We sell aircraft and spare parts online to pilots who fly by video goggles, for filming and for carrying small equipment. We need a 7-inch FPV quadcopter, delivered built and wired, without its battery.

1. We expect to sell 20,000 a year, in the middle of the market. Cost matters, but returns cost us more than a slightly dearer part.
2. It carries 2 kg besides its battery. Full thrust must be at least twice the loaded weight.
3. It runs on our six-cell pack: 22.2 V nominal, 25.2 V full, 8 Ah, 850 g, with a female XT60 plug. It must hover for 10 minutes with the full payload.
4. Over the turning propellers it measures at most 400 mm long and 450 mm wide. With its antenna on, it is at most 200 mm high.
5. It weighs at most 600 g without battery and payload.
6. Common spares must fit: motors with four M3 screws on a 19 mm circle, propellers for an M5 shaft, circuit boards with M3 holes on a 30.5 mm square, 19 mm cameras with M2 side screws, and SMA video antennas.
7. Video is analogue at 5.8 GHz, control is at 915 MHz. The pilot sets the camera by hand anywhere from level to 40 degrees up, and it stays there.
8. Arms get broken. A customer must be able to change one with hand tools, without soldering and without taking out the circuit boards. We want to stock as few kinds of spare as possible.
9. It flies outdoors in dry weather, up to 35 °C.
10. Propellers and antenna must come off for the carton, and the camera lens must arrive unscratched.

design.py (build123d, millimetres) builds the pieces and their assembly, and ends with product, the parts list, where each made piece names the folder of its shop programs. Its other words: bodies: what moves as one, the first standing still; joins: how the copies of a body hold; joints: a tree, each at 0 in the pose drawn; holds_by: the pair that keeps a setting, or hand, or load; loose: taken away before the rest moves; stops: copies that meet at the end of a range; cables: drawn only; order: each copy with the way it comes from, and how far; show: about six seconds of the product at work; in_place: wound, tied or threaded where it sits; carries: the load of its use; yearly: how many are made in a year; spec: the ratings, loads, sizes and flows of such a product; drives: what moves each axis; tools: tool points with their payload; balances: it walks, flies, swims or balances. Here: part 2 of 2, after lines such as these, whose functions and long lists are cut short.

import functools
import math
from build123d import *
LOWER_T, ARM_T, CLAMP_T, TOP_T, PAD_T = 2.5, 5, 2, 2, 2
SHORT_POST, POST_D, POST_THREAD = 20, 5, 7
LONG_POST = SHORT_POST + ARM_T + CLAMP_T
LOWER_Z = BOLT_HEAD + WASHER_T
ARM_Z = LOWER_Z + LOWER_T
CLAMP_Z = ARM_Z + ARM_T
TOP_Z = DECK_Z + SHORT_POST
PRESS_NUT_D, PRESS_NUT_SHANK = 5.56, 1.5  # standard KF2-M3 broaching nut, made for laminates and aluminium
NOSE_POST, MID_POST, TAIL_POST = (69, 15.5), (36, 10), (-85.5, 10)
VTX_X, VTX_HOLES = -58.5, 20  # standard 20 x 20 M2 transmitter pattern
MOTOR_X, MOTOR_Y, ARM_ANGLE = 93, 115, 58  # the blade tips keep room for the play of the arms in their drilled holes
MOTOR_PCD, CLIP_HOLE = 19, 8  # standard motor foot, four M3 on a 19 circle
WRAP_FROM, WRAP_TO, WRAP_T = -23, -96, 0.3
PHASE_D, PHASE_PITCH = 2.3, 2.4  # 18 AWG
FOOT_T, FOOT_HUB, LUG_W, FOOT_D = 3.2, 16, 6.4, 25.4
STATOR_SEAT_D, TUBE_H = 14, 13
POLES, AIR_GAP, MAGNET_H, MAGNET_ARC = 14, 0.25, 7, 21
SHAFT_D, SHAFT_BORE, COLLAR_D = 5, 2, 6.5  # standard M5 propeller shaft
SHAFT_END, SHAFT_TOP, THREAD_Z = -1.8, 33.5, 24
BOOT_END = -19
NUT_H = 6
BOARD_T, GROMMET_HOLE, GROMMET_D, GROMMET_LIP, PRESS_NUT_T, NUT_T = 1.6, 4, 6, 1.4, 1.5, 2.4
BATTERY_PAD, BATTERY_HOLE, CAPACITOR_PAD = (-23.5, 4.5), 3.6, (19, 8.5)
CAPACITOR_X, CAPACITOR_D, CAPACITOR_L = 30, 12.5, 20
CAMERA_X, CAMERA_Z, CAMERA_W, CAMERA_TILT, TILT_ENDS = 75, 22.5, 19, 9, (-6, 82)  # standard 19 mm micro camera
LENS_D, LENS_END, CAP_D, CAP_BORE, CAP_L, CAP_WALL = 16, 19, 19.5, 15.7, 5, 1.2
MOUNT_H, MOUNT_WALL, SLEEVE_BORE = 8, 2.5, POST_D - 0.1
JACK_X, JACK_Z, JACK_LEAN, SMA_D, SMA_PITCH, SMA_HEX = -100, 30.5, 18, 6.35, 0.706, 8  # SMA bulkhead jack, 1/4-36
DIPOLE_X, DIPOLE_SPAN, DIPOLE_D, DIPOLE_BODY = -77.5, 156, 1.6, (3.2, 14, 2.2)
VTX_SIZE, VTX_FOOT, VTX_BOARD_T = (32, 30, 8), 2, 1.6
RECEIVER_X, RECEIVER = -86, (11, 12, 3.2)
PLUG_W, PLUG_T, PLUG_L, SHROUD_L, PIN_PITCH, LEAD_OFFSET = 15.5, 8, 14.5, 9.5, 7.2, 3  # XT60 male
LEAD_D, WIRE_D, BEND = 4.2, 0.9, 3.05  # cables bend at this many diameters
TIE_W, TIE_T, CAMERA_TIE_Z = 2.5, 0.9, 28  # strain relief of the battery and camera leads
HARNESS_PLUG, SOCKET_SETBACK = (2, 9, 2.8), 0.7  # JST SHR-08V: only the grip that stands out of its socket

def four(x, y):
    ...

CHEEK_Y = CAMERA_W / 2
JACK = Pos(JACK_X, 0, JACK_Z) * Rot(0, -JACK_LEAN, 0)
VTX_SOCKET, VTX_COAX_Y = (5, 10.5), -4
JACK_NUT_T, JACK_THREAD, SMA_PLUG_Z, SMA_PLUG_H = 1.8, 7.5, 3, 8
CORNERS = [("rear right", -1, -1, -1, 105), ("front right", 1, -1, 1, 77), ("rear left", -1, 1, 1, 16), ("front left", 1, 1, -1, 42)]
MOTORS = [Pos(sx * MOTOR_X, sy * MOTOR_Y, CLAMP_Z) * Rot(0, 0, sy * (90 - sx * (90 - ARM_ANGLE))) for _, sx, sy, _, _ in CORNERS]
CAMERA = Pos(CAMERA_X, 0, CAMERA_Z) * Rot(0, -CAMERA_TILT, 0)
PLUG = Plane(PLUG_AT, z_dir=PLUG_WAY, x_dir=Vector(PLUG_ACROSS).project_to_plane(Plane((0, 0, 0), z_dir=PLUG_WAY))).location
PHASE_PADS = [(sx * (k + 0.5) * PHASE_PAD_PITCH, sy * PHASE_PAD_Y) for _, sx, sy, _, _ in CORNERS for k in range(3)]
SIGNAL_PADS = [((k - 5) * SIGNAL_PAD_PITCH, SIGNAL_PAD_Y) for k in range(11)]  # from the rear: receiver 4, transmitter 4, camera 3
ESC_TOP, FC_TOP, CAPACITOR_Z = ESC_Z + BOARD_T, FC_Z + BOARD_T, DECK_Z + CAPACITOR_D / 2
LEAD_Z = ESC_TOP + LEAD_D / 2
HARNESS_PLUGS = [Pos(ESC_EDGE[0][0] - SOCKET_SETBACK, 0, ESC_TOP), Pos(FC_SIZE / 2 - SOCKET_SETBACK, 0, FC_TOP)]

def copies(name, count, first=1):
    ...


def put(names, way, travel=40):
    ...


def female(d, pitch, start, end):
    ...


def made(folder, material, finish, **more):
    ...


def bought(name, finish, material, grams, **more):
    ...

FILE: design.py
def cable(d, finish, corners, last="frame"):
    """Straight runs between corners of the frame, joined by arcs; the far end may lie on another body."""
    corners = [Vector(c) for c in corners]
    ways = [(b - a).normalized() for a, b in zip(corners, corners[1:])]
    through = [("frame", corners[0], ways[0])]
    for corner, before, after in zip(corners[1:], ways, ways[1:]):
        setback = BEND * d * math.tan(math.radians(before.get_angle(after)) / 2)
        through += [("frame", corner - before * setback, before), ("frame", corner + after * setback, after)]
    through.append((last, corners[-1], ways[-1]))
    return {"d": d, "finish": finish, "through": [[body, [round(v, 3) for v in p], [round(v, 4) for v in way]] for body, p, way in through]}


def spot(place, x, y, z):
    return (place * Pos(x, y, z)).position


def phase_wire(corner, k):
    """From the motor along the arm, over the clamp plate and round to its pad; k = 0 is the pad nearest the middle."""
    _, sx, sy, _, _ = CORNERS[corner]
    across, z = sx * sy * (1 - k) * PHASE_PITCH, PHASE_D / 2 + 0.05
    on_the_arm = [spot(MOTORS[corner], x, across, z) for x in (BOOT_END, WRAP_TO - 4.3 - 1.3 * k)]
    x, y = PHASE_PADS[3 * corner + k]
    end, out = Vector(x + sx * 0.3, y + sy * 1.6, ESC_TOP + 1.2), 7.8 - 2.4 * k
    turn = end + Vector(sx * (out + 1), sy * out, 0.4)
    return cable(PHASE_D, "black rubber", [*on_the_arm, (on_the_arm[1] + turn) / 2 + Vector(0, 0, 1.6), turn, end])


def battery_lead(side, finish, rise):
    """Past a rear standoff, to which it is tied, along under the top deck and up through the notch in the tail."""
    x, y = BATTERY_PAD
    tied = side * (MID_POST[1] - (POST_D + LEAD_D) / 2)
    return cable(LEAD_D, finish, [(x, side * y, LEAD_Z), (4 - MID_POST[0], tied, LEAD_Z), (-8 - MID_POST[0], tied, LEAD_Z), *rise,
                                  spot(PLUG, side * LEAD_OFFSET, 0, -4), spot(PLUG, side * LEAD_OFFSET, 0, SHROUD_L)])


def signal_wire(k, colour):
    """From pad k of the flight controller to the receiver, the video transmitter or the camera."""
    x, y = SIGNAL_PADS[k]
    if k > 7:  # tied to a standoff, with a loop of slack for the camera's whole tilt
        n, z = 10 - k, CAMERA_TIE_Z
        tied = (POST_D + WIRE_D) / 2 - MID_POST[1] + n * WIRE_D
        loop = [(43 - n, tied, z), (43 - n, 10 + n, z), (52.5 + n, 10 + n, z)]
        path = [(x, y, FC_TOP), (x, y, z + 1), (22 - n / 2, tied, z + 1), (30, tied, z), *loop, *[spot(CAMERA, back, 1.25 * (n - 1), 5) for back in (n - 21.5, -11.6)]]
        return cable(WIRE_D, colour + " plastic", path, "camera")
    path = [(x, y, FC_TOP), (x, y, 29.6), (-20, 1.1 * k - 10, 29.6)]
    if k > 3:
        end = Vector(VTX_X + VTX_SOCKET[0], VTX_SOCKET[1] + 1.1 * (k - 5.5), ARM_Z + VTX_FOOT + VTX_SIZE[2] - 1)
        path += [(-42, 1.1 * k - 2, 28), (end.X, end.Y + 1, 25), end]
    else:
        end = Vector(RECEIVER_X + 3, k + 1.5, ARM_Z + RECEIVER[2])
        path += [(-42, 1.1 * k - 2.5, 29), (-60, k + 7, 29), (-74, k + 7.5, 19), (end.X + 2, end.Y + 1, 15.5), end]
    return cable(WIRE_D, colour + " plastic", path)


def harness_wire(k):
    low, high = (spot(plug, 1, k - 3.5, HARNESS_PLUG[2] / 2) for plug in HARNESS_PLUGS)
    return cable(0.8, {0: "red plastic", 1: "black plastic"}.get(k, "white plastic"), [low, (25.5, low.Y, low.Z), (25.5, high.Y, high.Z), high])


def capacitor_leg(side, finish):
    x, y = CAPACITOR_PAD
    return cable(1.2, finish, [(x, side * y, ESC_TOP), (x, side * y, ESC_TOP + 4.7), (27, side * 5.2, CAPACITOR_Z + 1), (CAPACITOR_X, side * 2.5, CAPACITOR_Z)])


def rotor_parts(n):
    return [f"Motor shaft-{n}", f"Bell cap-{n}", f"Flux ring-{n}", f"Shaft clip-{n}", f"Bearing wave washer-{n}",
            *copies("Bearing inner ring", 2, 2 * n - 1), *copies("Magnet", POLES, POLES * (n - 1) + 1)]


def motor_steps(n):
    """Motor n comes complete, and is screwed on before the next."""
    fixed = [f"Motor base-{n}", f"Stator core-{n}", f"Stator winding-{n}", f"Lead boot-{n}", *copies("Bearing outer ring", 2, 2 * n - 1)]
    return [put(fixed + rotor_parts(n), ABOVE), put(copies("Motor screw, thread lock", 4, 4 * n - 3), BELOW)]


def screw_steps(screw, washer):
    """The washer goes onto its screw first, and both go in from below."""
    return [{"group": screw, "steps": [{"put": [screw]}, put(washer, ABOVE, 20)]}, put(f"@{screw}", BELOW)]


def arm_steps(n):
    """Arm n slides into the open sandwich until its notch sits on the stack screw, and is bolted before the next."""
    _, sx, sy, _, _ = CORNERS[n - 1]
    k = four(1, 1).index((sx, sy)) + 1
    return [put(f"Arm-{n}", (0, sy, 0)), *screw_steps(f"Arm bolt, thread lock-{k}", f"Bolt washer-{k}"),
            *screw_steps(f"Standoff bolt, thread lock-{k}", f"Bolt washer-{k + 4}"), put(f"Short standoff-{k}", ABOVE)]


ABOVE, BELOW = (0, 0, 1), (0, 0, -1)
JACK_WAY, LENS_WAY = tuple(Plane(JACK).z_dir), tuple(Plane(CAMERA).x_dir)
PROPELLERS = ["CW propeller-1", "CCW propeller-1", "CCW propeller-2", "CW propeller-2"]
LAMINATE, CARBON = "phenolic laminate", "#1b1b1c plastic"
ARM_METAL = "aluminium 7075-T6"
TOP_METAL, CLAMP_METAL = ARM_METAL, "aluminium 6061-T6"
BLACK, GUNMETAL = "#1b1b1c anodised aluminium", "#74787e anodised aluminium"
MOTOR = "brushless outrunner motor 2806.5, 1300 rpm/V, 25 V 45 A, 12 slots, 14 poles, balanced to G6.3"
CAMERA_UNIT = "analogue FPV micro camera 19 mm with brass M2 inserts, 5 V 0.6 W"
TRANSMITTER = "video transmitter 5.8 GHz with heat sink, 7 to 26 V 6 W"
ANTENNA = "5.8 GHz mushroom antenna 150 mm, SMA"
TIE = "cable tie 2.5 mm, UV-resistant"
XT60 = "XT60H male plug 60 A with shroud"
POST_THREADS = {n: [female(3, 0.5, (0, 0, 0), (0, 0, POST_THREAD)), female(3, 0.5, (0, 0, n), (0, 0, n - POST_THREAD))] for n in (SHORT_POST, LONG_POST)}

product = {
    "name": "7-inch FPV quadcopter",
    "yearly": 20000,
    "balances": True,
    "pieces": {
        "Lower plate": made("lower_plate", LAMINATE, CARBON),
        "Arm": made("arm", ARM_METAL, BLACK),
        "Clamp plate": made("clamp_plate", CLAMP_METAL, BLACK),
        "Top plate": made("top_plate", TOP_METAL, BLACK),
        "Battery pad": made("battery_pad", "rubber EPDM", "black rubber"),
        "Short standoff": made("short_standoff", "aluminium 6061-T6", GUNMETAL, threads=POST_THREADS[SHORT_POST]),
        "Long standoff": made("long_standoff", "aluminium 6061-T6", GUNMETAL, threads=POST_THREADS[LONG_POST]),
        "Left camera bracket": made("left_camera_bracket", "TPU", "#e6e3dc plastic"),
        "Right camera bracket": made("right_camera_bracket", "TPU", "#e6e3dc plastic"),
        "Antenna mount": made("antenna_mount", "PA6", "black plastic"),
        "Dipole holder": made("dipole_holder", "PA6", "black plastic"),
        "CW propeller": made("cw_propeller", "PC", "#7d7873 plastic"),  # both hands are smoky and translucent
        "CCW propeller": made("ccw_propeller", "PC", "#7d7873 plastic"),
        "Speed controller": made("speed_controller", "FR4", "black plastic"),
        "Flight controller": made("flight_controller", "FR4", "black plastic"),
        "Motor base": bought(MOTOR, "aluminium", "aluminium 7075-T6", 3.8, threads=[female(3, 0.5, p.position, p.position + (0, 0, FOOT_T)) for p in PolarLocations(MOTOR_PCD / 2, 4, 45)]),
        "Stator core": bought(MOTOR, "blackened steel", "electrical steel M270-35A", 12),
        "Stator winding": bought(MOTOR, "#5a2a14 paint", "copper", 9),
        "Lead boot": bought(MOTOR, "black rubber", "rubber", 0.5),
        "Bell cap": bought(MOTOR, "aluminium", "aluminium 7075-T6", 3.3),
        "Flux ring": bought(MOTOR, "black paint", "mild steel S235", 6.7),
        "Magnet": bought(MOTOR, "nickel", "neodymium", 0.44),
        "Motor shaft": bought(MOTOR, "stainless steel", "titanium Ti-6Al-4V", 2.1, threads=[{"male": True, "d": SHAFT_D, "pitch": 0.8, "from": [0, 0, SHAFT_TOP], "to": [0, 0, THREAD_Z]}]),
        "Bearing outer ring": bought(MOTOR, "steel", "bearing steel 100Cr6", 0.65),
        "Bearing inner ring": bought(MOTOR, "steel", "bearing steel 100Cr6", 0.35),
        "Bearing wave washer": bought(MOTOR, "blackened steel", "spring steel", 0.02),
        "Shaft clip": bought(MOTOR, "blackened steel", "spring steel", 0.1),
        "Propeller nut": bought("low nylon-insert lock nut M5 with serrated flange, 6 high", "zinc steel", "steel", 2, threads=[female(5, 0.8, (0, 0, 0), (0, 0, NUT_H))]),
        "Press nut": bought("knurled broaching nut KF2-M3", "zinc steel", "steel", 0.3, threads=[female(3, 0.5, (0, 0, -PRESS_NUT_SHANK), (0, 0, PRESS_NUT_T))]),
        "Bolt washer": {"bought": "ISO7089 M3"},
        "Arm bolt, thread lock": {"bought": "ISO4762 M3x12"},
        "Standoff bolt, thread lock": {"bought": "ISO4762 M3x16"},
        "Lower screw, thread lock": {"bought": "ISO7380 M3x8", "finish": "brass"},  # these and the top screws are gold-coloured steel
        "Top screw, thread lock": {"bought": "ISO7380 M3x8", "finish": "brass"},
        "Motor screw, thread lock": {"bought": "ISO7380 M3x8", "finish": "blackened steel"},
        "Stack screw, thread lock": {"bought": "ISO4762 M3x25"},
        "Tail spacer": bought("stainless spacer 3.2 x 4.5 x 1.5", "stainless steel", "stainless steel 304", 0.09),
        "Nylon nut": bought("nylon nut M3", "black plastic", "PA6", 0.06, threads=[female(3, 0.5, (0, 0, 0), (0, 0, NUT_T))]),
        "Camera wave washer": {"bought": "DIN137 M2", "finish": "blackened steel"},
        "Camera screw": {"bought": "ISO4762 M2x6", "finish": "blackened steel"},
        "Transmitter screw, thread lock": {"bought": "ISO4762 M2x5", "finish": "blackened steel"},
        "Grommet": bought("silicone damping grommet M3 for a 4 mm hole", "black rubber", "silicone", 0.1),
        "Arm wrap": bought("cloth harness tape 19 mm", "#202220 fabric", "fabric", 0.7),
        "Battery lead tie": bought(TIE, "black plastic", "PA6", 0.1),
        "Camera lead tie": bought(TIE, "black plastic", "PA6", 0.1),
        "Harness plug": bought("JST SH plug, eight ways, keyed", "white plastic", "PA6", 0.08),  # held by its socket on the board
        "Phase wire end": bought("tinned end of an 18 AWG wire", "tin", "copper", 0.15),
        "Capacitor": bought("low-ESR electrolytic capacitor 1000 uF 35 V", "#1a2460 plastic", "aluminium", 4),
        "Camera": bought(CAMERA_UNIT, "black plastic", "ABS", 7.5, threads=[female(2, 0.4, (0, s * CHEEK_Y, 0), (0, s * (CHEEK_Y - 4), 0)) for s in (1, -1)]),
        "Camera lens": bought(CAMERA_UNIT, "clear", "glass", 0.2),
        "Lens cap": bought("push-on lens cap 16 mm", "#454a48 plastic", "silicone", 0.5),
        "Video transmitter": bought(TRANSMITTER, "#7a1018 paint", "aluminium", 16),
        "Transmitter board": bought(TRANSMITTER, "black plastic", "FR4", 6, threads=[female(2, 0.4, (x, y, 0), (x, y, VTX_FOOT + VTX_BOARD_T)) for x, y in four(VTX_HOLES / 2, VTX_HOLES / 2)]),
        "Receiver": bought("radio control receiver 915 MHz in shrink sleeve, 5 V 0.5 W", "black plastic", "FR4", 1),
        "Dipole antenna": bought("915 MHz T dipole antenna", "black plastic", "PVC", 3),
        "Antenna jack": bought("SMA bulkhead jack on a coaxial pigtail", "brass", "brass", 3, threads=[{"male": True, "d": SMA_D, "pitch": SMA_PITCH, "from": [0, 0, JACK_THREAD], "to": [0, 0, -MOUNT_WALL]}]),
        "Jack washer": bought("SMA flat washer 6.4 x 10.2 x 0.5", "brass", "brass", 0.2),
        "Jack lock washer": bought("SMA toothed lock washer 6.4 x 9.5 x 0.4", "brass", "phosphor bronze", 0.1),
        "Jack nut": bought("SMA nut 1/4-36", "brass", "brass", 0.4, threads=[female(SMA_D, SMA_PITCH, (0, 0, 0), (0, 0, JACK_NUT_T))]),
        "Antenna plug": bought(ANTENNA, "brass", "brass", 2.5, threads=[female(SMA_D, SMA_PITCH, (0, 0, SMA_PLUG_Z), (0, 0, JACK_THREAD))]),
        "Video antenna": bought(ANTENNA, "black plastic", "ABS", 10),
        "Battery plug": bought(XT60, "#f5b014 plastic", "PA6", 2),
        "Plug shroud": bought(XT60, "#33322f plastic", "PA6", 0.7),
        "Plug pin": bought(XT60, "brass", "brass", 0.45),
    },
    "bodies": {
        "frame": ["Lower plate-1"],
        **{f"{c[0]} rotor": [*rotor_parts(n), f"Propeller nut-{n}", PROPELLERS[n - 1]] for n, c in enumerate(CORNERS, 1)},
        "camera": ["Camera-1", "Camera lens-1", *copies("Camera screw", 2), *copies("Camera wave washer", 2)],
        "lens cap": ["Lens cap-1"],
    },
    "joins": [
        *[[nut, "Clamp plate-1", "press"] for nut in copies("Press nut", 8)],
        *[[f"Arm wrap-{n}", f"Arm-{n}", "glue"] for n in range(1, 5)],
        *[[end, "Speed controller-1", "solder"] for end in copies("Phase wire end", 12)],
        ["Battery pad-1", "Top plate-1", "glue"], ["Capacitor-1", "Clamp plate-1", "glue"], ["Receiver-1", "Lower plate-1", "glue"],  # adhesive back, a bead of silicone, foam tape
        ["Battery lead tie-1", "Short standoff-3", "tie"], ["Battery lead tie-2", "Short standoff-4", "tie"], ["Camera lead tie-1", "Short standoff-2", "tie"],
        ["Left camera bracket-1", "Long standoff-1", "press"], ["Right camera bracket-1", "Long standoff-2", "press"],
        ["Antenna mount-1", "Long standoff-3", "press"], ["Antenna mount-1", "Long standoff-4", "press"],
    ],
    "joints": [
        *[{"name": name, "type": "hinge", "on": "frame", "moves": f"{name} rotor", "at": [sx * MOTOR_X, sy * MOTOR_Y, CLAMP_Z + TUBE_H / 2], "axis": [0, 0, hand]} for name, sx, sy, hand, _ in CORNERS],
        {"name": "camera tilt", "type": "hinge", "on": "frame", "moves": "camera", "at": [CAMERA_X, 0, CAMERA_Z], "axis": [0, -1, 0],
         "range": [end - CAMERA_TILT for end in TILT_ENDS], "holds_by": ["Camera wave washer-1", "Left camera bracket-1"]},
        {"name": "lens cap", "type": "slide", "on": "camera", "moves": "lens cap", "at": list(spot(CAMERA, LENS_END, 0, 0)), "axis": list(LENS_WAY), "range": [0, 12], "loose": True},  # it grips the lens and is pulled right off
    ],
    "stops": [{"joint": "camera tilt", "at": end - CAMERA_TILT, "between": ["Camera-1", "Top plate-1"]} for end in TILT_ENDS],
    # 1300 rpm/V gives 7.35 mN m an ampere: 25 A lasting, 45 A peak, 28,900 rpm unloaded at 22.2 V. With the propeller: about 22,600 rpm, 39 A and 22 N; a blade then pulls 510 N, for 34 MPa at most in its root.
    "drives": [{"joint": c[0], "by": [f"Stator core-{n}", f"Flux ring-{n}"], "rated": 0.18, "peak": 0.33, "speed": 28900 * 6, "brake": False} for n, c in enumerate(CORNERS, 1)],
    "tools": [{"on": "Battery pad-1", "at": [0, 0, TOP_Z + TOP_T + PAD_T], "payload_kg": 2}],
    # Rails
    #   Battery, 6S, 22.2 V (25.2 V full): XT60 plug rated 60 A, of which a hover with the rated load asks 32 A and full throttle 155 A for seconds; two 12 AWG leads to the speed controller; the capacitor is glued to the clamp plate and wired by its sleeved legs.
    #   The battery is a unit of its own and is not drawn. As is usual on such aircraft there is no fuse; the keyed plug guards polarity, and voltage and current are reported to the pilot.
    #   3.3 V, 0.3 A: converter on the speed controller, for its four controllers; each makes its own 12 V for the gates.
    #   Battery to the flight controller, 0.7 A: two wires of the eight-wire harness.
    #   9 V, 1 A: converter on the flight controller, for the video transmitter (0.7 A), which so sees none of the motors' surges.
    #   5 V, 1 A: converter on the flight controller, for camera, receiver and the regulator.
    #   3.3 V, 0.3 A: regulator on the flight controller, for processor, inertial sensor and video overlay.
    # Loads and signals
    #   Each motor: one bridge of 40 V transistors, three 18 AWG wires, 45 A peak. It commutates by back-EMF, each phase compared with a star point, and has no encoder or brake.
    #   Transistors and shunts lose 12 W by conduction at 25 A a motor, some 55 K in the propellers' wash. The 30 W of full throttle and the peak are for seconds; above 196 A in all, the gates shut off.
    #   Four throttle lines, current reading and telemetry: the other six wires of the harness.
    #   Camera: 5 V, ground, video. Transmitter: 9 V, ground, video, control; coax to the SMA jack. Receiver: 5 V, ground, two serial lines; coax to the dipole.
    #   The small plugs at camera, transmitter and coax ends are left out
    #   Stop: the radio's switch or a lost link disarms all four bridges; the plug is the hard disconnect. The firmware is not part of this design.
    "cables": [
        battery_lead(1, "#d8232a plastic", [(-58, 3.2, 26), (-81, 3.6, 27), (-88, -0.5, 41.5)]), battery_lead(-1, "black rubber", [(-58, -1.6, 26), (-80, -1.3, 26.5), (-87.5, -4, 38.5)]),
        *[phase_wire(corner, k) for corner in range(4) for k in range(3)],
        *[harness_wire(k) for k in range(8)],
        *[signal_wire(k, colour) for k, colour in enumerate(("black", "red", "white", "yellow", "black", "red", "white", "white", "black", "red", "yellow"))],
        capacitor_leg(1, "red plastic"), capacitor_leg(-1, "black rubber"),
        cable(1.4, "black plastic", [(VTX_X - VTX_SIZE[0] / 2, VTX_COAX_Y, ARM_Z + 7), (-86, VTX_COAX_Y, ARM_Z + 7), spot(JACK, 0, 0, -17), spot(JACK, 0, 0, -11)]),
        cable(1.1, "black plastic", [(x, 0, z) for x, z in ((DIPOLE_X, LOWER_Z), (DIPOLE_X, 13), (RECEIVER_X + 1, 13), (RECEIVER_X + 1, ARM_Z + RECEIVER[2]))]),
    ],
    "order": [
        {"put": ["Lower plate-1"]},
        {"group": "clamp", "steps": [{"put": ["Clamp plate-1"]}, put(copies("Press nut", 8), ABOVE, 10)]},
        put("@clamp", ABOVE),
        put(copies("Stack screw, thread lock", 4), BELOW),  # half a turn slack until the arms are in
        *[step for n in range(1, 5) for step in arm_steps(n)],
        put(["Transmitter board-1", "Video transmitter-1"], ABOVE),
        put(copies("Transmitter screw, thread lock", 4), BELOW),
        put("Receiver-1", ABOVE),
        *[step for n in (1, 2) for step in (put(f"Long standoff-{n}", ABOVE), put(f"Lower screw, thread lock-{n}", BELOW))],
        {"group": "dipole", "steps": [{"put": ["Dipole holder-1"]}, put("Dipole antenna-1", ABOVE, 10)]},
        put("@dipole", BELOW),
        *[step for n in (3, 4) for step in (*screw_steps(f"Lower screw, thread lock-{n}", f"Tail spacer-{n - 2}"), put(f"Long standoff-{n}", ABOVE))],
        *[step for n in range(1, 5) for step in motor_steps(n)],
        {"group": "speed controller", "steps": [  # what goes through the board is soldered, trimmed to 1.5 to stay clear of the clamp plate, and checked on the bench
            {"put": ["Speed controller-1"]}, put("Capacitor-1", ABOVE), put(["Battery plug-1", "Plug shroud-1", *copies("Plug pin", 2)], ABOVE), put(copies("Grommet", 4), ABOVE, 10)]},
        put("@speed controller", ABOVE),
        put(copies("Nylon nut", 4), ABOVE),
        put(copies("Phase wire end", 12), ABOVE),
        {"put": copies("Arm wrap", 4), "in_place": "wound"},
        {"put": copies("Battery lead tie", 2), "in_place": "tied"},
        {"group": "flight controller", "steps": [{"put": ["Flight controller-1"]}, put(copies("Grommet", 4, 5), ABOVE, 10)]},
        put("@flight controller", ABOVE),
        put(copies("Nylon nut", 4, 5), ABOVE),
        put(copies("Harness plug", 2), (1, 0, 0), 6),
        put(["Left camera bracket-1", "Right camera bracket-1"], ABOVE),
        put(["Camera-1", "Camera lens-1"], (1, 0, 0)),
        *[put(f"{name}-{n}", (0, side, 0), 20) for n, side in ((1, 1), (2, -1)) for name in ("Camera wave washer", "Camera screw")],
        {"put": ["Camera lead tie-1"], "in_place": "tied"},
        {"group": "antenna mount", "steps": [{"put": ["Antenna mount-1"]}, put("Antenna jack-1", [-v for v in JACK_WAY], 25),
                                             *[put(name, JACK_WAY, 15) for name in ("Jack washer-1", "Jack lock washer-1", "Jack nut-1")]]},
        put("@antenna mount", ABOVE, 11),
        {"put": ["Top plate-1"], "path": [[0, 0, 5], [30, 0, 0], [0, 0, 60]]},
        put(copies("Top screw, thread lock", 8), ABOVE, 12),
        put("Battery pad-1", ABOVE, 10),
        put(["Antenna plug-1", "Video antenna-1"], JACK_WAY, 6),
        *[put(prop, ABOVE) for prop in PROPELLERS],
        put(copies("Propeller nut", 4), ABOVE),
        put("Lens cap-1", LENS_WAY, 15),
    ],
    "show": [
        {"move": {"lens cap": 12}, "seconds": 0.5},
        {"move": {"camera tilt": 45}, "seconds": 1},
        {"move": {"camera tilt": 10, **{c[0]: 360 for c in CORNERS}}, "seconds": 1.5},
        {"move": {c[0]: 2520 for c in CORNERS}, "seconds": 3, "steady": True},
    ],
    "carries": [{"on": ["Battery pad-1"], "newtons": 28}],  # the battery and the rated 2 kg
    "spec": {"grams": 500, "volts": 22.2, "use": "outdoor", "mates": [["Clamp plate-1", "holes 30.5"], ["Motor base-1", "PCD 19"], ["Arm-1", "PCD 19"]],
             "loads": [{"on": f"Motor base-{n}", "newtons": 22, "way": list(ABOVE), "at": list(spot(place, 0, 0, FOOT_T))} for n, place in enumerate(MOTORS, 1)]},
}
